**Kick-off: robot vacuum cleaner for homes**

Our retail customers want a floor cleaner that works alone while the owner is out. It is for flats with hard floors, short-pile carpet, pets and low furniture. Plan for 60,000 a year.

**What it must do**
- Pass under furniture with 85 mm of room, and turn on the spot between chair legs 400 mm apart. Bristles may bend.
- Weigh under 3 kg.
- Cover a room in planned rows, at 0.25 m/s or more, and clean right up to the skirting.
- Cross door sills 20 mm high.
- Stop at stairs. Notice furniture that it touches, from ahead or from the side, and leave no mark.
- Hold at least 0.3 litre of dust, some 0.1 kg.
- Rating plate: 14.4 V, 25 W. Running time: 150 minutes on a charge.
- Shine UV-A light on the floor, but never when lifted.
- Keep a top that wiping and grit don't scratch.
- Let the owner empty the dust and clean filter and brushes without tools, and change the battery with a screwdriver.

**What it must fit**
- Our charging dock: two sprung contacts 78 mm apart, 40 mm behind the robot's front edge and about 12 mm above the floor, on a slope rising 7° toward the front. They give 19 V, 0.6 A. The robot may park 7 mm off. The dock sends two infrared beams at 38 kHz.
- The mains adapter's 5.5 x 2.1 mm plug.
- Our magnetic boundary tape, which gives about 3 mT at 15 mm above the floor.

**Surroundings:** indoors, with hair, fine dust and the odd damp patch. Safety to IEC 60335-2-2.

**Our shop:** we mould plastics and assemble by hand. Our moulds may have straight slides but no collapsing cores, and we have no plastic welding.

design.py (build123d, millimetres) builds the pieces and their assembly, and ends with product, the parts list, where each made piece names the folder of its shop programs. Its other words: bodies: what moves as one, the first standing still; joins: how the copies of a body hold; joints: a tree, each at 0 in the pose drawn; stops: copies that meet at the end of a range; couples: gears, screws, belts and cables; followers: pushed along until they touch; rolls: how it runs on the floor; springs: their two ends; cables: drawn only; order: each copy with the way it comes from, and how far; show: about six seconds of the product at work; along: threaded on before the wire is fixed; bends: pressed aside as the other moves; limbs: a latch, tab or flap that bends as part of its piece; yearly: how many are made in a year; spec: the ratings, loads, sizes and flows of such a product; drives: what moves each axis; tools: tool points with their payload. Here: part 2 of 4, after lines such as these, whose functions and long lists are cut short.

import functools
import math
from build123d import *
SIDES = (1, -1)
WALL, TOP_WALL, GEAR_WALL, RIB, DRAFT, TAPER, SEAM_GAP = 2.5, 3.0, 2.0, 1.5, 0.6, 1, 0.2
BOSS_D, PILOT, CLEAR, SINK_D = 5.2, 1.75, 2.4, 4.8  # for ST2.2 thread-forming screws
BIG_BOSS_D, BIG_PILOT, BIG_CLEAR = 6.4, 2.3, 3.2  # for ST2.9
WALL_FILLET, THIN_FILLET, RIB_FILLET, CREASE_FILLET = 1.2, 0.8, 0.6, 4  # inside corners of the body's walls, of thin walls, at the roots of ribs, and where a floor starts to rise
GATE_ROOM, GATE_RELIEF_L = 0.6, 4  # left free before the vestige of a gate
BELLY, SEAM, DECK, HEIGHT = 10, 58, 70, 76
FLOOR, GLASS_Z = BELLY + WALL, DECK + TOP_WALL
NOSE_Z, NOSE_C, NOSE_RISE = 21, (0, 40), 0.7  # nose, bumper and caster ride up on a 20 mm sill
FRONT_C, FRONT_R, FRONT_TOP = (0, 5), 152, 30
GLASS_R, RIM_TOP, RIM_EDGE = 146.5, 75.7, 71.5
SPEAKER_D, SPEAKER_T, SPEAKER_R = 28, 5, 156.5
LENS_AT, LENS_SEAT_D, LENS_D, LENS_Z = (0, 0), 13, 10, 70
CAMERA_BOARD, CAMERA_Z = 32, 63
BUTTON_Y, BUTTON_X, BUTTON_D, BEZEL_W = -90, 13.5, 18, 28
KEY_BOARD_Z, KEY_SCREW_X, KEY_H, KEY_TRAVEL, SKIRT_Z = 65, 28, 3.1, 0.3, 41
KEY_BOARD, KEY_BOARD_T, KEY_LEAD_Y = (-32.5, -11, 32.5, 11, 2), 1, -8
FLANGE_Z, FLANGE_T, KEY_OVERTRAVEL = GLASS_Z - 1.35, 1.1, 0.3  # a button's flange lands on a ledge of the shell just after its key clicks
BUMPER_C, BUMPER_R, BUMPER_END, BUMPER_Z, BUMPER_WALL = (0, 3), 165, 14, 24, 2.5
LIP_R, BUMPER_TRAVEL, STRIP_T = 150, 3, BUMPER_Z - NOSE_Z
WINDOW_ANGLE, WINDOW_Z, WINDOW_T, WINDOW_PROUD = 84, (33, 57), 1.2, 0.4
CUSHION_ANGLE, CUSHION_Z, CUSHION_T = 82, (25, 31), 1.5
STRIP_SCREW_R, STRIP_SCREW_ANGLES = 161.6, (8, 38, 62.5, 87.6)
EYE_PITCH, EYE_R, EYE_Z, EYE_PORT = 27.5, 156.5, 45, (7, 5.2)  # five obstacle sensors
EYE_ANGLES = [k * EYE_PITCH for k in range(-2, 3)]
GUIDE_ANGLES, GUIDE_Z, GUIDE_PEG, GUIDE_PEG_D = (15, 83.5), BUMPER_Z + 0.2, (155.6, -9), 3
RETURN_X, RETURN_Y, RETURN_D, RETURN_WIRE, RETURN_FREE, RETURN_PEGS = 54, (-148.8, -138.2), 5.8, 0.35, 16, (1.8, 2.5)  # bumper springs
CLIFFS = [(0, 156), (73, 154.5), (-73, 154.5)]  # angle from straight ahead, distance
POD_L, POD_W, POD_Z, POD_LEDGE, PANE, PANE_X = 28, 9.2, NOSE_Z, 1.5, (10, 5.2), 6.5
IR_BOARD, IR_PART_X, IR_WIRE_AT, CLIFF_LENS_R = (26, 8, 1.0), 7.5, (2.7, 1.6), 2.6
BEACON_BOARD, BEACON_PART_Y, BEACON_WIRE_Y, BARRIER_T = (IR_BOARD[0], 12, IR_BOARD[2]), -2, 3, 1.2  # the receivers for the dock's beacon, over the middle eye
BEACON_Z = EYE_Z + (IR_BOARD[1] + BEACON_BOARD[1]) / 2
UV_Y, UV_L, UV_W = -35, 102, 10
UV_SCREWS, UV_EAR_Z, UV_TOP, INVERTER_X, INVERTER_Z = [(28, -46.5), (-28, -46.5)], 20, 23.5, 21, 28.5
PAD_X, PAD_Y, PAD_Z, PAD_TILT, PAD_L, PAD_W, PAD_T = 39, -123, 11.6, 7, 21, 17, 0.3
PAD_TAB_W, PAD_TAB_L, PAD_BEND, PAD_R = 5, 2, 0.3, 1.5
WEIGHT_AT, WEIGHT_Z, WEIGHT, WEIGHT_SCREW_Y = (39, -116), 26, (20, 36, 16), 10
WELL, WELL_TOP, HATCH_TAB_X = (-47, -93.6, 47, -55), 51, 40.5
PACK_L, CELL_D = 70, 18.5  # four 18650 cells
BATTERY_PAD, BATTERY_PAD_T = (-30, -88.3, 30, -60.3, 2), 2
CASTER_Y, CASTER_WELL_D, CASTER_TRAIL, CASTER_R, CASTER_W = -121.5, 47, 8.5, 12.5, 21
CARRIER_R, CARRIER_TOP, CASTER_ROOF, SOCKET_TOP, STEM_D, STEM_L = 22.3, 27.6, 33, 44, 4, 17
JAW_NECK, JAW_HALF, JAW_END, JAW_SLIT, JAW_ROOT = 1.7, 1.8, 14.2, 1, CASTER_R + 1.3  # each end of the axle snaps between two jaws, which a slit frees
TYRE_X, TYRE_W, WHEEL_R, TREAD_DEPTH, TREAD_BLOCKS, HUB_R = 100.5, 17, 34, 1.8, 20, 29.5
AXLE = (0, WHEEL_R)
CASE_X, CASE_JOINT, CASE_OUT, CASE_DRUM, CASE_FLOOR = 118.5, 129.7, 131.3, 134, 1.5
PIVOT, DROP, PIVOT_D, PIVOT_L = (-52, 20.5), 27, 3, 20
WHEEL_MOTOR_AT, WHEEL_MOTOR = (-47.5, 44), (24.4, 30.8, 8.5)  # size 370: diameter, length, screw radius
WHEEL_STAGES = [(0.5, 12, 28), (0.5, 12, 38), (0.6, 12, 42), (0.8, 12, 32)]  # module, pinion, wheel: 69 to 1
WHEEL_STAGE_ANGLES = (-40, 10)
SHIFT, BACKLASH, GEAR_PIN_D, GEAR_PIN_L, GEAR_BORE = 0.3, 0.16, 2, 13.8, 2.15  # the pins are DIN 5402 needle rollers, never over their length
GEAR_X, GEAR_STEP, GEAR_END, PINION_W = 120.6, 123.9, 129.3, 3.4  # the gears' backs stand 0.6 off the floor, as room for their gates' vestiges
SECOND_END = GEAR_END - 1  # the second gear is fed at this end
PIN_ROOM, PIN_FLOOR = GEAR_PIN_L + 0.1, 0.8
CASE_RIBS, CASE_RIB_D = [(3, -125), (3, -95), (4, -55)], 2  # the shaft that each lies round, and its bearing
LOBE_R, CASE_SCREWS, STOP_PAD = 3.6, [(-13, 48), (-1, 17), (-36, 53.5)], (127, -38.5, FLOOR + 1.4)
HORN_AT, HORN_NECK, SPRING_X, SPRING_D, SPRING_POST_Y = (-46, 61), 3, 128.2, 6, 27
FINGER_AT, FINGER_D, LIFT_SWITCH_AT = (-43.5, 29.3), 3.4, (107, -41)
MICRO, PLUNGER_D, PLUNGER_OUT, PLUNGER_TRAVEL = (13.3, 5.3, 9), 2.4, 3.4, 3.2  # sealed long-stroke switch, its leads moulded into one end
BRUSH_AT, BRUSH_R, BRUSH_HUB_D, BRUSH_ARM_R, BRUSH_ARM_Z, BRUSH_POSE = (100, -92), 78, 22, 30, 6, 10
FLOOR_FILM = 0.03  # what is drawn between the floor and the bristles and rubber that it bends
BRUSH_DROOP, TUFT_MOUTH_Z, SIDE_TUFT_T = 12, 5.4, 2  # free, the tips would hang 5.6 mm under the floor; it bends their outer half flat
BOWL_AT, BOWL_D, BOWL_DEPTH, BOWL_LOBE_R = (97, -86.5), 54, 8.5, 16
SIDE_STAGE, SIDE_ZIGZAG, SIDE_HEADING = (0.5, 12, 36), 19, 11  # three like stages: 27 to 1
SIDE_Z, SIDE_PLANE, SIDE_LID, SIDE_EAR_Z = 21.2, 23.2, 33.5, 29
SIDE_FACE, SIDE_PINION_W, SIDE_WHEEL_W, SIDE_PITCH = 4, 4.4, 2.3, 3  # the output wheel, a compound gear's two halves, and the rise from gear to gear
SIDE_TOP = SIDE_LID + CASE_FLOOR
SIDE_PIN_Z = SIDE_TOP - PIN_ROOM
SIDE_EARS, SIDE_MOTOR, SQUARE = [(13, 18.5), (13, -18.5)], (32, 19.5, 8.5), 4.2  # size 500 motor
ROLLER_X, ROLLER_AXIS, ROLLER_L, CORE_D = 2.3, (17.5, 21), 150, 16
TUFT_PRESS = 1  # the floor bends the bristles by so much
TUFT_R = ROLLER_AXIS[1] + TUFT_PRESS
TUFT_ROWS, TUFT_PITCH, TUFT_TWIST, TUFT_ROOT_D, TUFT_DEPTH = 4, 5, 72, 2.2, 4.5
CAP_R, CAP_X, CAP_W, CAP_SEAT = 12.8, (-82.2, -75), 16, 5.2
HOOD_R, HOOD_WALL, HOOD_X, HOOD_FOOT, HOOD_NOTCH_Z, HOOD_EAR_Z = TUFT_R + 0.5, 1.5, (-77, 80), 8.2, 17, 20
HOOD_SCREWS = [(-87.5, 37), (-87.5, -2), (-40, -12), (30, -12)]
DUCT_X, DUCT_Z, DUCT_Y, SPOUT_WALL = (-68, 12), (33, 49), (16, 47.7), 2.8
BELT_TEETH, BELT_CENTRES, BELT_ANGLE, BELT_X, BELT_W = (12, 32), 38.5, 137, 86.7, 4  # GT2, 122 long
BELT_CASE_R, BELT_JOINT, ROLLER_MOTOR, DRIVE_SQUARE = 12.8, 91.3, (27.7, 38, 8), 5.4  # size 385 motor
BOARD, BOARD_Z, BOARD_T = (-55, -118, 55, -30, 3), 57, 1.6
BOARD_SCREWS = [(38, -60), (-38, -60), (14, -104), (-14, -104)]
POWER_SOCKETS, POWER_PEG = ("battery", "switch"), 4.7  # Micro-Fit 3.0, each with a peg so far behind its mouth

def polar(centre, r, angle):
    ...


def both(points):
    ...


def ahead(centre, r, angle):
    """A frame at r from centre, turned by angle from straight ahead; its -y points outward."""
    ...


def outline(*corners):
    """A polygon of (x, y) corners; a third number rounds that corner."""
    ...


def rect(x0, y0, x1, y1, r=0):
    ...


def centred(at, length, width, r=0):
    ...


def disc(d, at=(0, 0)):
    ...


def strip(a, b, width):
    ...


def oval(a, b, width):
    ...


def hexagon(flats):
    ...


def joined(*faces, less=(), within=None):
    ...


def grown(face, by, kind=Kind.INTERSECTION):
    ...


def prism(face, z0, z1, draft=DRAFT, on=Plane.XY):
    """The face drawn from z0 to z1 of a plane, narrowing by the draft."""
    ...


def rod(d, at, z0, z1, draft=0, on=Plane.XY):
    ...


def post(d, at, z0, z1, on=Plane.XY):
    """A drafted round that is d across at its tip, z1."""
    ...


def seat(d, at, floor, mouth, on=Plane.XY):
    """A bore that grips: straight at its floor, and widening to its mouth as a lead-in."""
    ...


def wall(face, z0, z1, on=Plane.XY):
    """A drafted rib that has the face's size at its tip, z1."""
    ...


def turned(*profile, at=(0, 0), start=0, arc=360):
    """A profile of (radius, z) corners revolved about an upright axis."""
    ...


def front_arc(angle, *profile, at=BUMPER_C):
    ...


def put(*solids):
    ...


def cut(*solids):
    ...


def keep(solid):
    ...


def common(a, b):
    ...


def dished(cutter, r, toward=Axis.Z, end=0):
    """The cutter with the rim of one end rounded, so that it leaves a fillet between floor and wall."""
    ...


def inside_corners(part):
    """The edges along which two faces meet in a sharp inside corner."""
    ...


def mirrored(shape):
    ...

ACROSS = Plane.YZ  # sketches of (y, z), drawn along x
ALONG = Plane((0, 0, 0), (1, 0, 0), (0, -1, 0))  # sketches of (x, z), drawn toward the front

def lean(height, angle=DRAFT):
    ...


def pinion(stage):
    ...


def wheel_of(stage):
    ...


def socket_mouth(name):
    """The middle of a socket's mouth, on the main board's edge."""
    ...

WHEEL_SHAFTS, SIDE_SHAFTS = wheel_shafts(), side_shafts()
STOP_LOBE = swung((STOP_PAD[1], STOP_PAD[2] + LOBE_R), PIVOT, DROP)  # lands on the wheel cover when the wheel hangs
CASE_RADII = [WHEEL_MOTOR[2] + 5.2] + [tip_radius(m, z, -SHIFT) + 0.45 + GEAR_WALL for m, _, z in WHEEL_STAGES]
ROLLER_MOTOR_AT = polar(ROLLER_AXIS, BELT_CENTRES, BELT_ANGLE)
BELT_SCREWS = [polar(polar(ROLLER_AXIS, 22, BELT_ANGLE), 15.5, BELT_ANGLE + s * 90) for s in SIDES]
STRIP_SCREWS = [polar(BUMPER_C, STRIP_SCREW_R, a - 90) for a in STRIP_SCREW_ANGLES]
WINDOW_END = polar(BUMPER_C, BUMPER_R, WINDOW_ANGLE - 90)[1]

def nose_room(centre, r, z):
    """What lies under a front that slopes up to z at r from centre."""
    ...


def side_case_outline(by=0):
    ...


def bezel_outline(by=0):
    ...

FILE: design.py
def make_camera():
    with BuildPart() as camera:
        put(turned((0, LENS_Z - WALL), (LENS_D / 2, LENS_Z - WALL), (LENS_D / 2, LENS_Z + 0.6, 0.3), (2.6, LENS_Z + 0.6), (1.8, LENS_Z), (0, LENS_Z + 0.3), at=LENS_AT))
        put(prism(centred(LENS_AT, LENS_SEAT_D, LENS_SEAT_D, 0.5), LENS_Z - WALL, CAMERA_Z + 1, 0), prism(centred(LENS_AT, CAMERA_BOARD, CAMERA_BOARD, 1), CAMERA_Z + 1, CAMERA_Z, 0))
    return camera.part


def make_bezel():
    with BuildPart() as bezel:
        put(prism(bezel_outline(), GLASS_Z, HEIGHT, 0))
        fillet(bezel.faces().sort_by(Axis.Z)[-1].edges(), 1.2)
        cut(*(rod(BUTTON_D + 0.4, (s * BUTTON_X, BUTTON_Y), DECK, HEIGHT + 1) for s in SIDES), rod(1.2, (0, BUTTON_Y + 6), HEIGHT - 1, HEIGHT + 1))
    return bezel.part


def make_button():
    foot, flange = KEY_BOARD_Z + KEY_BOARD_T + KEY_H, FLANGE_Z + FLANGE_T
    with BuildPart() as button:
        put(turned((0, foot), (0.9, foot), (1, HEIGHT - 1.6, 0.4), (BUTTON_D / 2 - 1.6, HEIGHT - 1.6, 0.6), (BUTTON_D / 2 - 1.4, FLANGE_Z), (BUTTON_D / 2 + 1.2, FLANGE_Z),
                   (BUTTON_D / 2 + 1.2, flange), (BUTTON_D / 2, flange), (BUTTON_D / 2 - 0.05, HEIGHT, 0.8), (0, HEIGHT)))
    return button.part


# The bumper

def bumper_r(z):
    return BUMPER_R - lean(z - BUMPER_Z)


def bumper_profile(inset):
    z, edge, top = BUMPER_Z - inset, RIM_EDGE - 0.6 * inset, HEIGHT + 0.8 - 0.85 * inset
    return [(0, z), (bumper_r(z) - inset, z), (bumper_r(edge) - inset, edge, WALL_FILLET if inset else 1), (LIP_R - 5, top), (0, top)]


def bumper_body(inset):
    return turned(*bumper_profile(inset), at=BUMPER_C, start=90)


def window_band(by, proud):
    """The infrared window, or with by its seat: the edges are bevelled, the ends cut along x."""
    (z0, z1), out = WINDOW_Z, WINDOW_T + proud
    deep = WINDOW_T + by / 4
    band = front_arc(WINDOW_ANGLE + 4, (bumper_r(z0) - deep, z0 - by), (bumper_r(z0) + proud, z0 - by - out * 0.1), (bumper_r(z1) + proud, z1 + by + out * 0.1), (bumper_r(z1) - deep, z1 + by))
    return common(band, prism(rect(-200, -200, 200, WINDOW_END + by), 0, HEIGHT, 0))


def eye_ports():
    """One through the black wall for each emitter and each receiver; the web between them lies against the window."""
    ports, (w, h), inner = [], EYE_PORT, bumper_body(BUMPER_WALL + 0.1)
    for a, z in [(a, EYE_Z) for a in EYE_ANGLES] + [(0, BEACON_Z + BEACON_PART_Y)]:
        for t in SIDES:
            at = ahead(BUMPER_C, bumper_r(z) - BUMPER_WALL, a).from_local_coords((t * IR_PART_X, 0, 0))
            with BuildSketch() as port, Locations((at.X, z)):
                Ellipse(w / 2 * math.cos(math.radians(a)), h / 2)
            ports.append(prism(port.face(), -at.Y + 10, -at.Y - 8, 0, ALONG).cut(inner))
    return ports


def bumper_ends():
    return prism(rect(-200, BUMPER_END - 0.1, 200, 200), HEIGHT + 2, BUMPER_Z - 1)


def make_bumper():
    under_lip = bumper_body(BUMPER_WALL / 2)
    with BuildPart() as bumper:
        put(bumper_body(0))
        cut(bumper_body(BUMPER_WALL))
        ends = bumper_profile(BUMPER_WALL - 0.3)[1:-1]
        cut(prism(outline(*ends, *((-x, *rest) for x, *rest in ends[::-1])), -BUMPER_END - 2, 8, DRAFT, ALONG))  # straight inside at its ends, for the mould's inner slides
        ribs = []  # screw bosses, guides, spring seats, sensor slots and light barriers
        for s in SIDES:
            ribs += [wall(oval((0, 0), (0, -2), BOSS_D - 0.6), BUMPER_Z + 7, BUMPER_Z, ahead(BUMPER_C, STRIP_SCREW_R, s * a)) for a in STRIP_SCREW_ANGLES]
            ribs += [prism(rect(-1.05, -9, 1.05, 0), HEIGHT, GUIDE_Z + WALL + 0.2, DRAFT, ahead(BUMPER_C, BUMPER_R - 9.5, s * a)) for a in GUIDE_ANGLES]
            ribs += [wall(rect(s * RETURN_X - 3.3, RETURN_Y[0] - 6, s * RETURN_X + 3.3, RETURN_Y[0]), FRONT_TOP - 3.5, FRONT_TOP + 3.5)]
            ribs += [rod(RETURN_D - 1.6, (s * RETURN_X, FRONT_TOP), -RETURN_Y[0] + 1, -RETURN_Y[0] - RETURN_PEGS[0], 3, ALONG)]
        half, foot, slots = IR_BOARD[0] / 2, EYE_Z - IR_BOARD[1] / 2, []
        for a in EYE_ANGLES:
            on = ahead(BUMPER_C, EYE_R, a)
            ribs += [wall(rect(t * (half - 0.8), -7, t * (half + 1.1), 2.2), HEIGHT, foot, on) for t in SIDES]
            ribs += [wall(rect(-BARRIER_T / 2, -7, BARRIER_T / 2, 0.5), HEIGHT, foot, on)]
            top = foot + IR_BOARD[1] + (0 if a else BEACON_BOARD[1])
            slots += [prism(rect(-half - 0.1, 0, half + 0.1, IR_BOARD[2]), foot - 1, top, 0, on)]
        put(*(common(rib, under_lip) for rib in ribs))
        fillet(inside_corners(bumper).filter_by(lambda edge: edge.bounding_box().max.Z > EYE_Z and edge.center().Y < GUIDE_PEG[1]), RIB_FILLET)
        cut(rod(2 * LIP_R, (0, 0), HEIGHT + 2, DECK - 2, DRAFT), bumper_ends())
        cut(window_band(SEAM_GAP, 1))
        cut(*slots)
        cut(*eye_ports(), *(rod(PILOT + 0.15, at, BUMPER_Z, BUMPER_Z + 6, TAPER) for at in both(STRIP_SCREWS)))
    return bumper.part


def make_bumper_window():
    with BuildPart() as window:
        put(window_band(0, WINDOW_PROUD))
    return window.part


def make_bumper_cushion():
    z0, z1 = CUSHION_Z
    with BuildPart() as cushion:
        put(front_arc(CUSHION_ANGLE, (bumper_r(z0), z0), (bumper_r(z0) + CUSHION_T, z0 + 0.6, 0.6), (bumper_r(z1) + CUSHION_T, z1 - 0.6, 0.6), (bumper_r(z1), z1)))
    return cushion.part


def make_right_bumper_strip():
    z = BUMPER_Z - STRIP_T
    with BuildPart() as bar:
        put(turned((0, z), (BUMPER_R - 0.1, z, 0.5), (BUMPER_R, BUMPER_Z), (0, BUMPER_Z), at=BUMPER_C, start=90))
        keep(prism(rect(SEAM_GAP / 2, -200, 200, BUMPER_END), 0, HEIGHT, 0))
        # the same room all round the chassis, its pods and its lobes: the front wall ends the bumper's travel and takes a knock from any side
        cut(rod(2 * (FRONT_R - lean(SEAM - BUMPER_Z) + BUMPER_TRAVEL), FRONT_C, 0, HEIGHT), rod(BOWL_D - 2, BOWL_AT, 0, HEIGHT))
        for a, r in CLIFFS[:2]:
            far, half = -POD_W / 2 - BUMPER_TRAVEL - 0.3, POD_L / 2 + 4
            cut(prism(outline((-half - 6, 5), (-half + 2, far, 3), (half - 2, far, 3), (half + 6, 5)), 0, HEIGHT, 0, ahead(FRONT_C, r, a)))
        put(rod(GUIDE_PEG_D, GUIDE_PEG, BUMPER_Z - 1, GUIDE_Z + WALL))  # lies behind the chassis' hook
        cut(*(rod(SINK_D - 0.2, at, 0, BUMPER_Z - 1.2) for at in STRIP_SCREWS), *(rod(CLEAR, at, 0, HEIGHT) for at in STRIP_SCREWS))
    return bar.part


def make_left_bumper_strip():
    return mirrored(make_right_bumper_strip())


# Sensors, lamp and pads

def lens_planes():
    return [Plane(ahead(FRONT_C, r, a).location * Pos(s * PANE_X, 0)) for a, r in CLIFFS for s in SIDES]


def lens_flange(by, top, on=Plane.XY):
    """The flange, or with by its shaft, which leaves room at the ends for the gate's vestige."""
    return wall(centred((0, 0), PANE[0] + 0.4 + 2 * (by and by + GATE_ROOM - 0.1), PANE[1] + 1.4 + 2 * by, 0.4), top, POD_Z + POD_LEDGE, on)


def lens_pane(by, foot, on=Plane.XY):
    return prism(centred((0, 0), PANE[0] + 2 * by, PANE[1] + 2 * by, 0.6), foot, POD_Z + POD_LEDGE + 0.5, 0, on)


LENS_TOP = POD_Z + POD_LEDGE + 1


def make_cliff_lens():
    # the dome stands 1 mm inboard of the part above it, so that a pod's two beams cross at the floor
    with BuildPart() as lens:
        put(lens_flange(0, LENS_TOP), lens_pane(0, POD_Z))
        with Locations((0, 0, LENS_TOP - CLIFF_LENS_R / 2)):
            Sphere(CLIFF_LENS_R, arc_size1=15, align=None)
    return lens.part


def make_sensor_board(length, width, thickness):
    with BuildPart() as board:
        put(prism(centred((0, 0), length, width), 0, thickness, 0))
    return board.part


def make_nose_weight():
    with BuildPart() as weight:
        put(prism(centred((0, 0), *WEIGHT[:2]), 0, WEIGHT[2], 0))
        cut(*(rod(BIG_CLEAR, (0, t * WEIGHT_SCREW_Y), -1, WEIGHT[2] + 1) for t in SIDES))
    return weight.part


def make_uv_window():
    pitch, top = 5, FLOOR + 1.5
    with BuildPart() as window:
        put(prism(centred((0, UV_Y), UV_L - 0.4, UV_W - 0.4), BELLY, FLOOR, 0), prism(centred((0, UV_Y), UV_L + 4, UV_W + 4, 1), FLOOR, top, 0))
        # diamond facets that spread the light
        diamond = lambda x, y: outline(*(polar((x, y), pitch / 2 - 0.5, a) for a in (0, 90, 180, 270)))
        cut(*(prism(diamond((k - (n - 1) / 2) * pitch, UV_Y + y), BELLY, BELLY + 0.3, 45) for y, n in ((-pitch / 2, 20), (0, 19), (pitch / 2, 20)) for k in range(n)))
    return window.part


def make_uv_lamp():
    z = FLOOR + 1.5
    with BuildPart() as lamp:
        put(rod(4, (UV_Y, z + 4.25), -45, 45, 0, ACROSS), *(prism(centred((s * 47, UV_Y), 8, 10, 1), z, UV_TOP - 1.5, 0) for s in SIDES))
    return lamp.part


def make_lamp_cover():
    foot = FLOOR + 1.5
    with BuildPart() as cover:
        put(prism(centred((0, UV_Y), UV_L + 4, UV_W + 4, 2), foot, UV_TOP))
        put(*(prism(oval(at, (at[0], UV_Y), 6.4), UV_EAR_Z, UV_EAR_Z + 1.8, 0) for at in UV_SCREWS), *(post(BOSS_D, (s * INVERTER_X, UV_Y), UV_TOP - 1, INVERTER_Z) for s in SIDES))
        cut(prism(centred((0, UV_Y), UV_L + 0.6, UV_W + 0.6, 0.6), foot, UV_TOP - 1.5))
        cut(*(rod(CLEAR, at, UV_EAR_Z - 1, UV_TOP) for at in UV_SCREWS), *(rod(PILOT, (s * INVERTER_X, UV_Y), INVERTER_Z, UV_TOP - 0.6) for s in SIDES))
        cut(*(rod(3, (s * 47, UV_Y), foot, UV_TOP + 1) for s in SIDES))
    return cover.part


def make_inverter():
    with BuildPart() as inverter:
        put(prism(centred((0, UV_Y), 2 * INVERTER_X + 8, 15, 1), INVERTER_Z, INVERTER_Z + 1.6, 0))
        put(prism(centred((-5, UV_Y), 20, 12, 1), INVERTER_Z + 1, INVERTER_Z + 9, 0), rod(6.3, (11, UV_Y), INVERTER_Z + 1, INVERTER_Z + 8))
        cut(*(rod(CLEAR, (s * INVERTER_X, UV_Y), INVERTER_Z - 1, INVERTER_Z + 3) for s in SIDES))
    return inverter.part


PAD_TAB_REACH = WALL + PAD_TAB_L + PAD_T - (2 - math.pi / 2) * (PAD_BEND + PAD_T / 2)


def pad_section(folded):
    """Half of a contact pad and its tab in section; the tab is folded over behind the wall."""
    x, t, r = PAD_L / 2, PAD_T, PAD_BEND
    if folded:
        tab = [(x, WALL, r), (x + PAD_TAB_L, WALL), (x + PAD_TAB_L, WALL + t), (x - t, WALL + t, r + t)]
    else:
        tab = [(x, PAD_TAB_REACH), (x - t, PAD_TAB_REACH)]
    return outline((0, -t), (x, -t, r + t), *tab, (x - t, 0, r), (0, 0))


def make_contact_pad(folded=True):
    with BuildPart() as pad:
        put(prism(centred((0, 0), PAD_L - 2 * (PAD_BEND + PAD_T), PAD_W, PAD_R), -PAD_T, 0, 0))
        tab = prism(pad_section(folded), -PAD_TAB_W / 2, PAD_TAB_W / 2, 0, ALONG)
        put(tab, Rot(0, 0, 180) * tab)
    return pad.part


def make_battery():
    with BuildPart() as pack:
        y, z = (WELL[1] + WELL[3]) / 2, FLOOR + CELL_D
        cells = [disc(CELL_D, (y + a * CELL_D / 2, z + b * CELL_D / 2)) for a in SIDES for b in SIDES]
        put(prism(joined(*cells, centred((y, z), 2 * CELL_D - 3, CELL_D), centred((y, z), CELL_D, 2 * CELL_D - 3)), -PACK_L / 2, PACK_L / 2, 0, ACROSS))
    return pack.part


def make_battery_pad():
    with BuildPart() as pad:
        put(prism(rect(*BATTERY_PAD), WELL_TOP - BATTERY_PAD_T, WELL_TOP, 0))
    return pad.part


def make_speaker():
    with BuildPart() as speaker:
        put(turned((0, 0), (SPEAKER_D / 2, 0), (SPEAKER_D / 2, SPEAKER_T), (SPEAKER_D / 2 - 1.5, SPEAKER_T), (3, SPEAKER_T - 1.8), (0, SPEAKER_T - 1)))
    return speaker.part


def make_main_switch():
    with BuildPart() as switch:
        put(prism(centred((0, 0), 21, 15), 0, 2, 0), prism(centred((0, 0), 19, 12.7), 0, -11, 0), prism(centred((0, 0), 7.8, 4.8), -11, -17.1, 0))
        put(prism(outline((-8.3, 2), (8.3, 2), (8.3, 5.1), (0, 3.1), (-8.3, 3.1)), -5, 5, 0, ALONG))
    return switch.part


def make_jack():
    with BuildPart() as jack:
        put(rod(10, (0, 0), 0, 2), rod(8, (0, 0), 0, -8), rod(6.5, (0, 0), -8, -13))
        cut(rod(5.6, (0, 0), 2, -7).cut(rod(2.1, (0, 0), 1, -8)))
    return jack.part


def make_jack_nut():
    with BuildPart() as nut:
        put(prism(hexagon(11), 0, 2, 0))
        cut(rod(8, (0, 0), -1, 3))
    return nut.part


def make_microswitch():
    """Stands on z = 0 with its plunger up."""
    with BuildPart() as switch:
        put(prism(centred((0, 0), *MICRO[:2]), 0, MICRO[2], 0))
        cut(rod(PLUNGER_D + 0.1, (0, 0), MICRO[2], MICRO[2] - 3 - PLUNGER_TRAVEL))
    return switch.part


def make_microswitch_plunger():
    with BuildPart() as plunger:
        put(turned((0, MICRO[2] - 3), (PLUNGER_D / 2, MICRO[2] - 3), (PLUNGER_D / 2, MICRO[2] + PLUNGER_OUT, 0.3), (0, MICRO[2] + PLUNGER_OUT)))
    return plunger.part


def make_key_switch():
    with BuildPart() as switch:
        put(prism(centred((0, 0), 6, 6, 0.4), 0, KEY_H - 0.7, 0))
        cut(rod(3.1, (0, 0), KEY_H, 1.2 - KEY_TRAVEL))
    return switch.part


def make_key_switch_plunger():
    with BuildPart() as plunger:
        put(rod(3, (0, 0), 1.2, KEY_H))
    return plunger.part


def make_main_board():
    with BuildPart() as board:
        put(prism(rect(*BOARD), 0, BOARD_T, 0))
        cut(*(rod(2.7, at, -1, 3) for at in BOARD_SCREWS))
        cut(*(rod(3, polar(socket_mouth(name), -POWER_PEG, 90), -1, 3) for name in POWER_SOCKETS))
    return board.part


def make_button_board():
    with BuildPart() as board:
        put(prism(rect(*KEY_BOARD), 0, KEY_BOARD_T, 0))
        cut(*(rod(2.7, (s * KEY_SCREW_X, 0), -1, 3) for s in SIDES))
    return board.part


# Motors and fasteners; a motor's face is z = 0 and its shaft points up

MOTOR_THREAD_L = 4.2


def knurl(d, z0, z1):
    return prism(outline(*(polar((0, 0), d / 2 + (0.05 if k % 2 else -0.08), 15 * k) for k in range(24))), z0, z1, 0)


def motor_can(d, length, screw_r, shaft_d, screw_d=2.5, boss_d=6.2):
    with BuildPart() as can:
        put(turned((0, -length), (d / 2, -length, 1), (d / 2, 0, 1), (boss_d / 2, 0), (boss_d / 2, 1.4), (0, 1.4)))
        cut(rod(shaft_d + 0.06, (0, 0), 2, -length - 1), rod(d - 6, (0, 0), -4.5, -length + 3), *(rod(screw_d, (0, s * screw_r), 0, -MOTOR_THREAD_L) for s in SIDES))
    return can.part


def motor_rotor(d, length, shaft_d, out, tail=0.0):
    with BuildPart() as rotor:
        put(rod(shaft_d, (0, 0), -length - tail, out), rod(d - 7, (0, 0), -4.6, -length + 3.1), knurl(shaft_d, out - 3.2, out - 0.4))
    return rotor.part


def make_wheel_motor():
    return motor_can(*WHEEL_MOTOR, 2, screw_d=3)


def make_wheel_motor_rotor():
    return motor_rotor(*WHEEL_MOTOR[:2], 2, 5.6, 5.5)


def make_brush_motor():
    return motor_can(*SIDE_MOTOR, 2)


def make_brush_motor_rotor():
    return motor_rotor(*SIDE_MOTOR[:2], 2, 5.4)


def make_roller_motor():
    return motor_can(*ROLLER_MOTOR, 2.3, boss_d=10)


def make_roller_motor_rotor():
    return motor_rotor(*ROLLER_MOTOR[:2], 2.3, 10.8)


FAN_MOTOR = (28, 14, 8.5)  # brushless, on its driver's board


def make_fan_motor():
    with BuildPart() as motor:
        put(motor_can(*FAN_MOTOR, 2.3), Rot(0, 0, 45) * prism(centred((0, 0), 33, 33, 1), -FAN_MOTOR[1] - 0.2, -FAN_MOTOR[1] - 1.8, 0))
        put(rod(12, (0, 0), -FAN_MOTOR[1] + 0.5, -FAN_MOTOR[1] - 0.5))
        cut(rod(2.36, (0, 0), 0, -FAN_MOTOR[1] - 0.1))
    return motor.part


def make_fan_motor_rotor():
    return motor_rotor(*FAN_MOTOR[:2], 2.3, 11)


def make_encoder():
    with BuildPart() as encoder:
        back = -WHEEL_MOTOR[1]
        put(rod(22, (0, 0), back, back - 1.6), prism(centred((8.6, 0), 3, 4), back - 1, back - 5, 0), prism(centred((-8.6, 0), 3.4, 10), back - 1, back - 5.5, 0))
        cut(rod(4, (0, 0), back + 1, back - 3))
    return encoder.part


def make_encoder_magnet():
    with BuildPart() as magnet:
        put(rod(12.5, (0, 0), -WHEEL_MOTOR[1] - 2.5, -WHEEL_MOTOR[1] - 5.5))
        cut(rod(1.98, (0, 0), 0, -50))
    return magnet.part


def screw(d, length, head_d, head_h, point):
    """Cross-recessed pan head; the head bears on z = 0."""
    with BuildPart() as part:
        put(turned((0, -length), (d / 2 - point * 0.5, -length), (d / 2, -length + point), (d / 2, 0), (head_d / 2, 0), (head_d / 2, head_h, head_h * 0.55), (0, head_h)))
        cut(*(Rot(0, 0, a) * prism(outline((-d / 2, head_h + 0.01), (d / 2, head_h + 0.01), (0.2, 0.4), (-0.2, 0.4)), -0.25, 0.25, 0, ALONG) for a in (0, 90)))
    return part.part


def make_small_screw(length):
    return screw(2.2, length, 4.2, 1.8, 1.76)  # ISO 7049 ST2.2


def make_big_screw(length):
    return screw(2.9, length, 5.5, 2.4, 2.3)  # ISO 7049 ST2.9


def make_motor_screw():
    return screw(2.5, 5, 5, 2.1, 0.3)  # ISO 7045 M2.5


def make_wheel_motor_screw():
    return screw(3, 5, 5.6, 2.4, 0.3)  # ISO 7045 M3


def make_pin(d, length):
    with BuildPart() as pin:
        put(rod(d, (0, 0), 0, length))
        chamfer(pin.edges().filter_by(GeomType.CIRCLE), d / 10)
    return pin.part


def make_knurled_pin(d, length, knurled):
    with BuildPart() as pin:
        put(make_pin(d, length), knurl(d, length - knurled - 1, length - 1))
    return pin.part


def make_ring(bore, outside, width):
    with BuildPart() as ring:
        put(rod(outside, (0, 0), 0, width))
        cut(rod(bore, (0, 0), -1, width + 1))
    return ring.part



def case_outline(by=0):
    lobes = [STOP_LOBE, *CASE_SCREWS]
    web = outline(polar(PIVOT, 3.2, 180), polar(PIVOT, 3.2, -60), polar(STOP_LOBE, 1, -90), WHEEL_SHAFTS[3], WHEEL_SHAFTS[2], polar(WHEEL_MOTOR_AT, 7, 180))
    faces = [disc(2 * r, at) for r, at in zip(CASE_RADII, WHEEL_SHAFTS)] + [disc(2 * LOBE_R, at) for at in lobes] + [disc(9.4, PIVOT), web]
    faces += [strip(at, to, 2 * LOBE_R - 0.4) for at in CASE_SCREWS for to in sorted(WHEEL_SHAFTS, key=lambda p: math.dist(p, at))[:2]]
    return grown(Face(joined(*faces).outer_wire()), by, Kind.ARC)


def gear_room():
    return joined(*(disc(2 * (r - GEAR_WALL), at) for r, at in zip(CASE_RADII, WHEEL_SHAFTS)), disc(8, (-15, 41)), disc(8, (-35.6, 46.3)))


def motor_screws(at, radius, turn):
    return [polar(at, radius, turn + s * 90) for s in SIDES]

def make_right_gear_case():
    floor, (hy, hz) = CASE_X + CASE_FLOOR, HORN_AT
    with BuildPart() as case:
        put(prism(case_outline(), CASE_JOINT, CASE_X, TAPER, ACROSS), rod(13.9, AXLE, CASE_X + 1, CASE_X - 2.3, 2, ACROSS))
        horn = outline((hy - 6, hz - 7), (hy + 4, hz - 7), (hy + 1, hz - 1), (hy + 1, hz + 5, 1), (hy - 5, hz + 5, 1), (hy - 5, hz + 2), (hy + 1 - HORN_NECK, hz + 1), (hy + 1 - HORN_NECK, hz - 1))
        put(prism(horn, CASE_JOINT, CASE_JOINT - 3, 0, ACROSS), rod(FINGER_D, FINGER_AT, LIFT_SWITCH_AT[0] - 2, CASE_X + 1, -TAPER, ACROSS))
        fillet(inside_corners(case).filter_by_position(Axis.X, CASE_X - 0.1, CASE_X + 0.1), RIB_FILLET)
        put(*(rod(CASE_RIB_D, polar(WHEEL_SHAFTS[k], CASE_RADII[k] - 0.2, a), CASE_JOINT, CASE_X, TAPER, ACROSS) for k, a in CASE_RIBS))
        cut(dished(prism(gear_room(), CASE_JOINT, floor, TAPER, ACROSS), RIB_FILLET, Axis.X), prism(case_outline(-1), CASE_JOINT, CASE_JOINT - 1, 0, ACROSS))
        hollow = joined(outline((-52.3, 25.2), (-47.2, 22.4), (-42.5, 23.8), (-41.5, 35), (-52.6, 35)), less=[grown(gear_room(), 1.4, Kind.ARC)])
        cut(dished(prism(hollow.fillet_2d(2 * RIB_FILLET, hollow.vertices()), CASE_JOINT, floor, TAPER, ACROSS), RIB_FILLET, Axis.X), rod(3.2, (-33.8, 27.6), CASE_JOINT, floor, TAPER, ACROSS))
        seats = list(zip(WHEEL_SHAFTS[1:4], (CASE_X, CASE_X - PIN_FLOOR, CASE_X - PIN_FLOOR), (CASE_X - 1, CASE_X, CASE_X)))  # the motor's face closes the first
        put(*(rod(4.4, at, back, GEAR_X - 0.1, 0, ACROSS) for at, back, _ in seats), rod(13, AXLE, floor - 0.5, floor + 0.1, 0, ACROSS))
        cut(rod(6.3, WHEEL_MOTOR_AT, CASE_X - 4, CASE_JOINT + 1, 0, ACROSS), *(rod(GEAR_PIN_D + 0.05, at, end, CASE_JOINT + 1, 0, ACROSS) for at, _, end in seats))
        cut(seat(10.9, AXLE, floor + 0.11, CASE_X - 4, ACROSS), seat(PIVOT_D + 0.15, PIVOT, CASE_X - 0.01, CASE_JOINT + 1, ACROSS))
        cut(*(rod(d, at, x, floor + 1, 0, ACROSS) for at in motor_screws(WHEEL_MOTOR_AT, WHEEL_MOTOR[2], WHEEL_STAGE_ANGLES[0]) for d, x in ((3.2, CASE_X - 1), (5.8, floor))))
        cut(*(rod(PILOT + 0.15, at, CASE_JOINT, floor + 1, TAPER, ACROSS) for at in CASE_SCREWS), rod(3.2, STOP_LOBE, CASE_JOINT, floor, TAPER, ACROSS))
    return case.part


def make_left_gear_case():
    return mirrored(make_right_gear_case())


def make_right_gear_case_lid():
    drum, ends = CASE_RADII[4] - 1, list(zip(WHEEL_SHAFTS[1:4], (GEAR_END, SECOND_END, GEAR_END)))
    with BuildPart() as lid:
        put(prism(case_outline(), CASE_JOINT, CASE_OUT, 0, ACROSS), rod(2 * drum, AXLE, CASE_OUT - 0.5, CASE_DRUM, 1, ACROSS))
        put(prism(case_outline(-1.05), CASE_JOINT, CASE_JOINT - 1, 0, ACROSS), rod(3, STOP_LOBE, CASE_JOINT, CASE_JOINT - 3.5, 3, ACROSS))
        cut(prism(gear_room(), CASE_JOINT - 2, CASE_JOINT, 0, ACROSS), rod(2 * drum - 3.2, AXLE, CASE_JOINT - 0.5, CASE_DRUM - 1.4, 1, ACROSS))
        put(rod(9, AXLE, CASE_DRUM - 1, GEAR_END + 0.2, 1, ACROSS), *(rod(4.4, at, CASE_X + PIN_ROOM + PIN_FLOOR, end + 0.15, 0, ACROSS) for at, end in ends))
        cut(rod(6.2, AXLE, GEAR_END, CASE_DRUM - 1.2, 0, ACROSS), rod(PIVOT_D + 0.15, PIVOT, CASE_X, CASE_DRUM, 0, ACROSS))
        cut(*(rod(GEAR_PIN_D + 0.05, at, end, CASE_X + PIN_ROOM, 0, ACROSS) for at, end in ends), *(rod(CLEAR, at, CASE_X, CASE_DRUM, 0, ACROSS) for at in CASE_SCREWS))
    return lid.part


def make_left_gear_case_lid():
    return mirrored(make_right_gear_case_lid())


def make_motor_pinion():
    with BuildPart() as part:
        put(prism(pinion(WHEEL_STAGES[0]), 0, PINION_W, 0))
        cut(rod(1.94, (0, 0), -1, 5))
    return part.part


def compound_gear(big, small, z0, step, z1, big_first=True):
    with BuildPart() as part:
        put(prism(wheel_of(big), z0 if big_first else z1, step, 0), prism(pinion(small), step, z1 if big_first else z0, 0))
        cut(rod(GEAR_BORE, (0, 0), z0 - 1, z1 + 1))
    return part.part


def make_first_gear():
    return compound_gear(*WHEEL_STAGES[0:2], 0, GEAR_STEP - GEAR_X, GEAR_END - GEAR_X)


def make_second_gear():
    return compound_gear(*WHEEL_STAGES[1:3], 0, GEAR_STEP - GEAR_X + 0.7, SECOND_END - GEAR_X, False)


def make_third_gear():
    return compound_gear(*WHEEL_STAGES[2:4], 0, GEAR_STEP - GEAR_X, GEAR_END - GEAR_X)


SHAFT_END, SHAFT_SHOULDER, SHAFT_FLATS = 107, 115.8, 6.4  # the hexagon drives the hub, and the screw only keeps it on
JOURNAL_END = CASE_DRUM - 2  # 0.8 short of its bore's floor, as room for the gate's vestige


def make_output_gear():
    at, low = lambda x: x - GEAR_X, GEAR_STEP + 0.6
    with BuildPart() as part:
        put(prism(wheel_of(WHEEL_STAGES[3]), at(low), at(GEAR_END), 0), rod(7.85, (0, 0), 0, at(SHAFT_SHOULDER)), rod(8.7, (0, 0), at(low), at(CASE_X + CASE_FLOOR + 0.4), 2), rod(6, (0, 0), at(GEAR_END), at(JOURNAL_END)))
        put(prism(hexagon(SHAFT_FLATS), at(SHAFT_SHOULDER), at(SHAFT_END)))
        cut(turned((4.6, at(GEAR_END)), (4.8, at(GEAR_END) - 2.2), (9.2, at(GEAR_END) - 2.2), (9.4, at(GEAR_END))))
        cut(rod(BIG_PILOT + 0.15, (0, 0), at(SHAFT_END), at(SHAFT_END) + 9, TAPER), rod(3.4, (0, 0), at(CASE_DRUM), at(SHAFT_END) + 11, TAPER))
    return part.part


def hub_rim():
    """The hub's outside, with the ridge that keys the tread moulded over it."""
    r, mid = HUB_R, TYRE_W / 2
    return turned((0, 0.4), (r - 0.15, 0.4), (r, mid - 1), (r + 1, mid - 1), (r + 1, mid + 1), (r, mid + 1), (r - 0.15, TYRE_W - 0.4), (0, TYRE_W - 0.4))


def make_wheel_hub():
    floor, end = SHAFT_END - TYRE_X, SHAFT_SHOULDER - TYRE_X - 0.1
    with BuildPart() as hub:
        put(hub_rim())
        cut(rod(2 * HUB_R - 3.6, (0, 0), TYRE_W, 2.2, DRAFT))
        put(rod(11.4, (0, 0), 2, end, 2), *(Rot(0, 0, 30 + 60 * k) * wall(rect(4.6, -0.5, HUB_R - 1.3, 0.5), 2, end - 1.5) for k in range(6)))
        fillet(inside_corners(hub).filter_by(lambda edge: math.hypot((edge @ 0.5).X, (edge @ 0.5).Y) < HUB_R - 1), RIB_FILLET)
        cut(prism(hexagon(SHAFT_FLATS + 0.1), end + 0.1, floor), rod(6.2, (0, 0), 0, floor - 1.8, TAPER), rod(BIG_CLEAR, (0, 0), 0, floor + 1))
    return hub.part


def make_tyre():
    root, mid, pitch = WHEEL_R - TREAD_DEPTH, TYRE_W / 2, 360 / TREAD_BLOCKS
    block = lambda a: [polar((0, 0), r, a + t * pitch) for r, t in ((root, -0.29), (WHEEL_R, -0.23), (WHEEL_R, 0.23), (root, 0.29))]
    with BuildPart() as tyre:
        for end, offset in ((0, 0), (TYRE_W, 0.5)):
            put(prism(outline(*(p for k in range(TREAD_BLOCKS) for p in block((k + offset) * pitch))), mid, end))
        cut(hub_rim(), rod(2 * HUB_R - 0.3, (0, 0), -1, 0.4), rod(2 * HUB_R - 0.3, (0, 0), TYRE_W - 0.4, TYRE_W + 1))
    return tyre.part



def make_brush_gear_case():
    floor = SIDE_Z + CASE_FLOOR
    with BuildPart() as case:
        put(prism(side_case_outline(), SIDE_LID, SIDE_Z), rod(10, (0, 0), SIDE_Z + 0.5, SIDE_Z - 2.5, 2), *(rod(4.3, at, SIDE_Z + 0.5, SIDE_PIN_Z - PIN_FLOOR) for at in SIDE_SHAFTS[1:3]))
        put(*(prism(oval(at, (at[0], at[1] / 4), 6), SIDE_LID, SIDE_EAR_Z, TAPER) for at in SIDE_EARS))
        cut(prism(side_case_outline(-CASE_FLOOR), SIDE_LID, floor), *(prism(oval((x, y * 0.77), (x, y * 0.5), 3), SIDE_LID, SIDE_EAR_Z + 1.5) for x, y in SIDE_EARS))
        put(rod(9, (0, 0), floor - 0.5, SIDE_PLANE - 0.1), *(post(4.3, at, floor - 0.5, SIDE_PLANE + k * SIDE_PITCH - 0.1) for k, at in ((1, SIDE_SHAFTS[1]), (0, SIDE_SHAFTS[2]))))
        cut(seat(6.2, (0, 0), SIDE_Z - 2.51, SIDE_LID), *(rod(GEAR_PIN_D + 0.05, at, SIDE_PIN_Z, SIDE_LID) for at in SIDE_SHAFTS[1:3]), *(rod(CLEAR, at, SIDE_Z, SIDE_LID + 1) for at in SIDE_EARS))
    return case.part


def make_brush_gear_lid():
    top, low = SIDE_TOP, SIDE_PLANE + SIDE_PINION_W + SIDE_WHEEL_W + 0.15
    with BuildPart() as lid:
        put(prism(joined(side_case_outline(), *(oval(at, (at[0], at[1] / 4), 6) for at in SIDE_EARS)), SIDE_LID, top, 0))
        put(post(6.6, (0, 0), SIDE_LID + 0.5, low), post(4.3, SIDE_SHAFTS[2], top + PIN_FLOOR, low), rod(4.3, SIDE_SHAFTS[1], SIDE_LID + 0.5, low + SIDE_PITCH))
        cut(rod(4.2, (0, 0), low - 1, SIDE_LID + 0.3), rod(6.3, SIDE_SHAFTS[0], low, top + 1), *(rod(GEAR_PIN_D + 0.05, at, low - 1, top) for at in SIDE_SHAFTS[1:3]))  # the motor's face closes the first pin's hole
        cut(*(rod(2.7, at, low, top + 1) for at in motor_screws(SIDE_SHAFTS[0], SIDE_MOTOR[2], SIDE_ZIGZAG)), *(rod(CLEAR, at, low, top + 1) for at in SIDE_EARS))
    return lid.part


def make_brush_gear():
    return compound_gear(SIDE_STAGE, SIDE_STAGE, 0, SIDE_PINION_W, SIDE_PINION_W + SIDE_WHEEL_W, False)


BRUSH_SHOULDER, BRUSH_SOCKET, BRUSH_TIP, BRUSH_BEAD_Z = 17, 8.5, 9, 10.6


def brush_beads(by):
    """On two flats of the square: the brush snaps over them, and pulls off by hand."""
    bead = lambda s: outline(*((s * (SQUARE / 2 + out), BRUSH_BEAD_Z + z) for out, z in ((-0.2, -1.2 - by), (0.3, -0.2 - by), (0.3, 0.2 + by), (-0.2, 0.8 + by))))
    return [prism(bead(s), -1.2 - by, 1.2 + by, 0, ALONG) for s in SIDES]


def make_brush_shaft():
    top = SIDE_PLANE + SIDE_FACE
    with BuildPart() as shaft:
        put(prism(wheel_of(SIDE_STAGE), SIDE_PLANE, top, 0), rod(6, (0, 0), SIDE_PLANE, BRUSH_SHOULDER), rod(4, (0, 0), top, SIDE_LID + 0.15))
        put(prism(centred((0, 0), SQUARE, SQUARE, 0.5), BRUSH_SHOULDER, BRUSH_TIP), *brush_beads(0))
        cut(rod(1.9, (0, 0), SIDE_LID + 0.2, SIDE_Z + 0.5, TAPER), rod(2.4, (0, 0), BRUSH_SOCKET, SIDE_Z - 0.5, TAPER))
    return shaft.part


TUFT_SOCKET_D, TUFT_SOCKET_L = 3.2, 6


def arm_plane(k):
    """At the end of a brush's arm, z pointing along its tuft."""
    return Plane(Rot(0, 0, 120 * k) * Location((BRUSH_ARM_R, 0, TUFT_MOUTH_Z), (0, 90 + BRUSH_DROOP, 0)))


def make_side_brush():
    r = BRUSH_HUB_D / 2
    with BuildPart() as hub:
        put(turned((0, 2.4), (r - 0.3, 2.6, 2.6), (r, BRUSH_ARM_Z), (r - 0.15, 12.5), (0, 12.5), start=180))
        put(*(Rot(0, 0, 120 * k) * rod(6.6, (0, BRUSH_ARM_Z), r - 3, BRUSH_ARM_R, 1, ACROSS) for k in range(3)))
        put(Rot(0, 0, 60) * prism(outline((r - 2, -4), (r + 7, 0, 1.2), (r - 2, 4)), BRUSH_ARM_Z, BRUSH_ARM_Z + 3, 0))
        cut(rod(2 * r - 4.4, (0, 0), 13, 5.5, 1))
        put(post(8.6, (0, 0), 5, BRUSH_SHOULDER))
        cut(prism(centred((0, 0), SQUARE + 0.05, SQUARE + 0.05, 0.45), BRUSH_SHOULDER, BRUSH_SOCKET), *brush_beads(0.1))
        cut(*(rod(TUFT_SOCKET_D, (0, 0), 1, -TUFT_SOCKET_L, 0, arm_plane(k)) for k in range(3)))
    return hub.part


def make_side_tuft(on_floor=True):
    """Straight as it is bought and moulded in, or bent as it lies on the floor."""
    length, spread, bristles, half = BRUSH_R - BRUSH_ARM_R, 6, 4, SIDE_TUFT_T / 2
    fan = [(-1.9, 0.4)]
    for k in range(bristles):
        left, right = (2 * (k + t) / (bristles - 0.2) - 1 for t in (0, 0.8))
        fan += [(left * spread, length), (right * spread, length)] + [((right + 0.05) * (1.9 + (spread - 1.9) * 0.55), length * 0.55)] * (k < bristles - 1)
    knee, bend = (TUFT_MOUTH_Z - half - FLOOR_FILM) / math.sin(math.radians(BRUSH_DROOP)), BRUSH_DROOP * on_floor
    under, over = ([(x, 0), (x, knee + x * math.tan(math.radians(bend / 2)), (60 + x) * on_floor), polar(polar((0, knee), x, bend), length, 90 + bend)] for x in (half, -half))
    with BuildPart() as tuft:
        put(common(prism(outline(*fan, (1.9, 0.4)), -length, length, 0, ACROSS), prism(outline(*under, *over[::-1]), -length, length, 0, ALONG)))
        put(rod(TUFT_SOCKET_D, (0, 0), -TUFT_SOCKET_L, 3))
    return tuft.part


# Caster, about its swivel

def carrier_nose(by):
    return nose_room((0, CASTER_TRAIL), CARRIER_R + CASTER_TRAIL, NOSE_Z - 1.5 + by)


def carrier_body(inset):
    r, low, rim = CARRIER_R - inset, 7.5 + inset, 13 + inset * 0.7
    dome = turned((0, low), (9, low, 20), (r, rim), (r + (lean(16) if inset else -lean(15)), CARRIER_TOP + inset / 2), (0, CARRIER_TOP + inset / 2), start=90)
    return dome.cut(carrier_nose(1.2 * inset))


def roller_pocket(by):
    x, y, top = CASTER_W / 2 + 0.9 + by, CASTER_TRAIL - CASTER_R - 1 - by, 2 * CASTER_R + 0.8 + by
    room = common(prism(rect(-x, y - 1, x, 40), 5, top + 1), prism(outline((y - 0.3, 4), (41, 4), (41, top), (y, top, 2 + by)), -20, 20, 0, ACROSS))
    return room.fillet(THIN_FILLET + by, [edge for edge in room.edges() if abs(edge.center().X) > x - 1 and edge.center().Z > 6 and edge.center().Y < 39])


def jaw_slits():
    """The room round each pair of jaws, open downward; its end wall keeps the axle from sliding out."""
    room = wall(centred((0, CASTER_TRAIL), 2 * (JAW_END + JAW_SLIT), 2 * (JAW_HALF + JAW_SLIT)), 5, JAW_ROOT)
    jaws = prism(centred((0, CASTER_TRAIL), 2 * JAW_END, 2 * JAW_HALF), JAW_ROOT, 5)
    slits = room.cut(jaws)
    return slits.fillet(0.3, slits.edges().filter_by_position(Axis.Z, JAW_ROOT - 0.01, JAW_ROOT + 0.01))


def make_caster_carrier():
    axle, half, reach = (CASTER_TRAIL, CASTER_R), JAW_HALF + JAW_SLIT + 1.3, JAW_END + JAW_SLIT / 2
    neck = outline((axle[0] - 1.2, 5), (axle[0] + 1.2, 5), (axle[0] + JAW_NECK / 2, axle[1] - 0.4), (axle[0] - JAW_NECK / 2, axle[1] - 0.4))
    with BuildPart() as carrier:
        put(carrier_body(0))
        cut(carrier_body(1.8))
        blocks = [wall(rect(s * 11.5, CASTER_TRAIL - half, s * 16.6, CASTER_TRAIL + half), 5, CASTER_R + 2.6) for s in SIDES]
        fillet(inside_corners(carrier), 2)
        put(common(roller_pocket(1.6), carrier_body(0.9)))
        fillet(inside_corners(carrier).filter_by_position(Axis.Z, 0, CARRIER_TOP - 2), THIN_FILLET)
        put(*(common(block, carrier_body(0.9)) for block in blocks), post(7.6, (0, 0), CARRIER_TOP - 2.6, CASTER_ROOF))
        cut(roller_pocket(0), rod(STEM_D - 0.1, (0, 0), CASTER_ROOF + 1, CARRIER_TOP - 0.8))
        cut(jaw_slits(), rod(2, axle, -reach, reach, 0, ACROSS), prism(neck, -reach, reach, 0, ACROSS))  # the axle snaps in
    return carrier.part


def make_caster_roller():
    half = CASTER_W / 2
    with BuildPart() as roller:
        with BuildSketch(Plane.XZ):
            with BuildLine():
                ThreePointArc((CASTER_R - 1.7, -half), (CASTER_R, 0), (CASTER_R - 1.7, half))
                Polyline((CASTER_R - 1.7, half), (0, half), (0, -half), (CASTER_R - 1.7, -half))
            make_face()
        revolve(axis=Axis.Z)
        cut(*(rod(2 * CASTER_R - 6.2, (0, 0), s * (half + 0.1), s, 1) for s in SIDES))
        put(*(post(4.8, (0, 0), 0, s * (half + 0.55)) for s in SIDES))
        cut(*(rod(2.15, (0, 0), 0, s * CASTER_W, -TAPER) for s in SIDES))
    return roller.part


STEM_KNURL = (-STEM_L + 0.8, -STEM_L + 5.4)  # bites into the carrier
STEM_PROFILE = [(0, -STEM_L), (STEM_D / 2 - 0.3, -STEM_L), (STEM_D / 2, -STEM_L + 0.5), (STEM_D / 2, 0), (3.5, 0), (3.5, 1.2), (3.2, 1.5), (0, 1.5)]


def make_caster_stem():
    with BuildPart() as stem:
        put(turned(*STEM_PROFILE))
    return stem.part


# The roller, its housing, belt and guard

def tuft_planes():
    """Where each tuft leaves the roller's axis, in the roller's own frame: V rows, z along the tuft."""
    count = round(ROLLER_L / TUFT_PITCH / 2)
    spots = [(s * (k + 0.5) * TUFT_PITCH, -90 + TUFT_TWIST * (0.5 - k / (count - 1)) + 360 / TUFT_ROWS * row) for row in range(TUFT_ROWS) for k in range(count) for s in SIDES]
    return [Plane((0, 0, z), (0, 0, 1), (*polar((0, 0), 1, a), 0)) for z, a in spots]


PLUG_D, PLUG_L, PLUG_FLANGE_D, DRIVE_SQUARE_L, ROLLER_TILT = 4.8, 4, 13.4, 7.8, 10
PLUG_PEGS, PLUG_PEG_D, ROLLER_PIN = [polar((0, 0), 4.8, a) for a in (10, 190)], 2.5, (3, 14, 6)  # the pegs carry the torque, between the rows of tufts


def roller_holes():
    """Blind holes in the solid core, each as the plane at its mouth (z pointing out), its diameter and its depth."""
    end = lambda at, s: Plane((*at, s * ROLLER_L / 2), z_dir=(0, 0, s))
    holes = [(on.offset(CORE_D / 2), TUFT_ROOT_D, TUFT_DEPTH) for on in tuft_planes()]
    return holes + [(end((0, 0), 1), PLUG_D, PLUG_L + 0.5), *((end(at, 1), PLUG_PEG_D, PLUG_L + 0.5) for at in PLUG_PEGS), (end((0, 0), -1), ROLLER_PIN[0] - 0.1, 7)]


def make_roller_core():
    with BuildPart() as core:
        put(Rot(0, 0, 17) * rod(CORE_D, (0, 0), -ROLLER_L / 2, ROLLER_L / 2))
        cut(*(rod(d, (0, 0), 1, -depth, 0, on) for on, d, depth in roller_holes()))
    return core.part


def make_roller_tuft():
    # free, it reaches TUFT_R, for which the housing has room; it is drawn as short as the floor bends it
    root, floor, tip = TUFT_ROOT_D / 2 + 0.03, CORE_D / 2 - TUFT_DEPTH, TUFT_R - TUFT_PRESS - FLOOR_FILM
    with BuildPart() as tuft:
        put(turned((0, floor), (root, floor + 0.3), (root, CORE_D / 2 + 0.1), (2, tip - 2), (1.7, tip - 0.1), (0, tip)))
    return tuft.part


def make_drive_plug():
    # its square is tapered at the tip, so that the roller swings down out of the pulley's socket
    sections = [(1, DRIVE_SQUARE + 0.08), (4.4, DRIVE_SQUARE), (DRIVE_SQUARE_L, DRIVE_SQUARE - 1.4)]
    square = Solid.make_loft([(Pos(0, 0, z) * centred((0, 0), side, side, 0.8)).outer_wire() for z, side in sections], ruled=True)
    with BuildPart() as plug:
        put(rod(PLUG_D - 0.06, (0, 0), 0, -PLUG_L, DRAFT), *(rod(PLUG_PEG_D - 0.1, at, 0, -PLUG_L, TAPER) for at in PLUG_PEGS), rod(PLUG_FLANGE_D, (0, 0), 0, 1), square)
        cut(rod(2.4, (0, 0), -PLUG_L - 1, DRIVE_SQUARE_L - 1.4, 1))
    return plug.part


def make_idle_plug():
    return make_ring(ROLLER_PIN[0] + 0.2, PLUG_FLANGE_D, 1.8)  # keeps hair out of the bearing


def make_roller_cap():
    length = CAP_X[1] - CAP_X[0]
    with BuildPart() as cap:
        put(prism(joined(disc(2 * CAP_R), within=centred((0, 0), CAP_W, 40)), length, 0))
        cut(seat(9.9, (0, 0), length - CAP_SEAT, length), rod(7, (0, 0), length, 1.3), *(prism(oval((-3.5, s * 8.8), (3.5, s * 8.8), 3.6), length, 1.7, TAPER) for s in SIDES))
    return cap.part


def hood(by):
    """The roller's chamber with the riser to the duct, grown by a wall."""
    (y, z), r = ROLLER_AXIS, HOOD_R + by
    arch = joined(disc(2 * r, ROLLER_AXIS), outline((y - r - lean(z), 0), (y + r + lean(z), 0), polar(ROLLER_AXIS, r, DRAFT), polar(ROLLER_AXIS, r, 180 - DRAFT)))
    ends = prism(rect(HOOD_X[0] + HOOD_WALL - by, -20, HOOD_X[1] - HOOD_WALL + by * 1.6, 60), HOOD_FOOT - (not by), SEAM)
    riser = prism(rect(DUCT_X[0] - by, DUCT_Y[0] - by, DUCT_X[1] + by, y + r - 0.2, 2 + by), z + 1, DUCT_Z[1] + by)
    nose = prism(rect(CAP_X[0] - 0.9 - by, y - CAP_W / 2 - 0.4 - by, HOOD_X[0] + 4, y + CAP_W / 2 + 0.4 + by), FLOOR + 0.5 if by else HOOD_FOOT - 1, z + CAP_R + 0.1 + by)
    with BuildPart() as room:
        put(common(prism(arch, -100, 100, 0, ACROSS), ends), riser, nose)
    return room.part


def spout(by):
    return prism(rect(DUCT_X[0] - by + 0.3, DUCT_Z[0] - by, DUCT_X[1] + by - 0.3, DUCT_Z[1] + by - 0.2, 2 + by), -DUCT_Y[1], -DUCT_Y[0] - 10, DRAFT, ALONG)


def hood_notches():
    """Room for the scraper behind, and for the roller's drive end."""
    y, z = ROLLER_AXIS
    return prism(rect(HOOD_X[0] + HOOD_WALL - 0.2, y + HOOD_R - 2.3, HOOD_X[1] - HOOD_WALL + 0.2, 60), 0, HOOD_NOTCH_Z, TAPER), prism(oval((y, 0), (y, z), 15.6), HOOD_X[1] - 2.6, HOOD_X[1] + 1, 0, ACROSS)


def hood_ears():
    y = ROLLER_AXIS[0]
    return [oval(at, (HOOD_X[0], y + (at[1] - y) * 0.7) if at[0] < HOOD_X[0] else (at[0], 0), 7) for at in HOOD_SCREWS]


def hood_blocks():
    """The plan, foot and top of each block that takes a screw of the belt case."""
    (ya, za), (yb, zb), x0, x1 = *BELT_SCREWS, HOOD_X[1] - 8.5, HOOD_X[1] + 1
    return [(rect(x0, ya - 2.5, x1, ya + 8), za - 2.3, za + 2.3), (rect(x0, yb - 2.4, x1, yb + 2.4), zb - 8, zb + 2.3)]


def make_roller_housing():
    y = ROLLER_AXIS[0]
    with BuildPart() as housing:
        put(hood(HOOD_WALL), prism(rect(DUCT_X[0] - SPOUT_WALL, y + 15, DUCT_X[1] + SPOUT_WALL, DUCT_Y[1] + 1), DUCT_Z[0] - SPOUT_WALL, DUCT_Z[1] + SPOUT_WALL))
        cut(hood(0))
        fillet(inside_corners(housing), THIN_FILLET)
        # ears for the chassis posts, blocks for the belt case's screws
        ears = [prism(ear, HOOD_EAR_Z, HOOD_EAR_Z + 2, 0) for ear in hood_ears()]
        put(*(lug.cut(hood(HOOD_WALL / 2)) for lug in [*ears, *(prism(*block) for block in hood_blocks())]))
        cut(spout(0), prism(rect(-100, DUCT_Y[1], 100, 60), 0, SEAM, 0), prism(rect(HOOD_X[1], -40, 100, 60), 0, SEAM, 0))
        cut(*hood_notches())
        cut(*(rod(CLEAR, at, HOOD_EAR_Z - 1, HOOD_EAR_Z + 3) for at in HOOD_SCREWS), *(rod(PILOT, at, HOOD_X[1] + 1, HOOD_X[1] - 7.2, 0, ACROSS) for at in BELT_SCREWS))
    return housing.part


def belt_case_outline():
    return joined(oval(ROLLER_AXIS, ROLLER_MOTOR_AT, 2 * BELT_CASE_R), oval(*BELT_SCREWS, 6))


BEARING_X = HOOD_X[1] + 1


def make_belt_case():
    face = HOOD_X[1]
    with BuildPart() as case:
        put(prism(belt_case_outline(), BELT_JOINT, face, DRAFT, ACROSS))
        cut(prism(oval(ROLLER_AXIS, ROLLER_MOTOR_AT, 2 * BELT_CASE_R - 2.8), BELT_JOINT, face + CASE_FLOOR, DRAFT, ACROSS))
        put(rod(2 * BELT_CASE_R - 1.6, ROLLER_AXIS, face + 1, BEARING_X + 4.8, TAPER, ACROSS))
        cut(seat(18.9, ROLLER_AXIS, BEARING_X, BELT_JOINT, ACROSS), rod(16.4, ROLLER_AXIS, face - 1, BELT_JOINT, 0, ACROSS), rod(10.1, ROLLER_MOTOR_AT, face - 1, BELT_JOINT, 0, ACROSS))
        cut(*(rod(2.7, at, face - 1, face + 3, 0, ACROSS) for at in motor_screws(ROLLER_MOTOR_AT, ROLLER_MOTOR[2], BELT_ANGLE)), *(rod(CLEAR, at, face, BELT_JOINT, -TAPER, ACROSS) for at in BELT_SCREWS))
    return case.part


def make_belt_cover():
    with BuildPart() as cover:
        put(prism(belt_case_outline(), BELT_JOINT, BELT_JOINT + 1.4, 0, ACROSS))
        cut(*(rod(CLEAR, at, BELT_JOINT - 1, BELT_JOINT + 3, 0, ACROSS) for at in BELT_SCREWS))
    return cover.part


def pulley_radius(teeth):
    return teeth / math.pi - 0.254  # GT2: 2 mm pitch, the cord 0.254 above the tips


def pulley_face(teeth):
    r = pulley_radius(teeth)
    return joined(disc(2 * r), less=[oval(polar((0, 0), r - 0.2, 360 * k / teeth), polar((0, 0), r + 1, 360 * k / teeth), 1.1) for k in range(teeth)])


def make_motor_pulley():
    with BuildPart() as pulley:
        put(prism(pulley_face(BELT_TEETH[0]), -0.2, BELT_W + 0.2, 0), rod(10, (0, 0), -1.2, -0.2), rod(5.4, (0, 0), -3.4, -1))
        cut(rod(2.24, (0, 0), -5, 6))
    return pulley.part
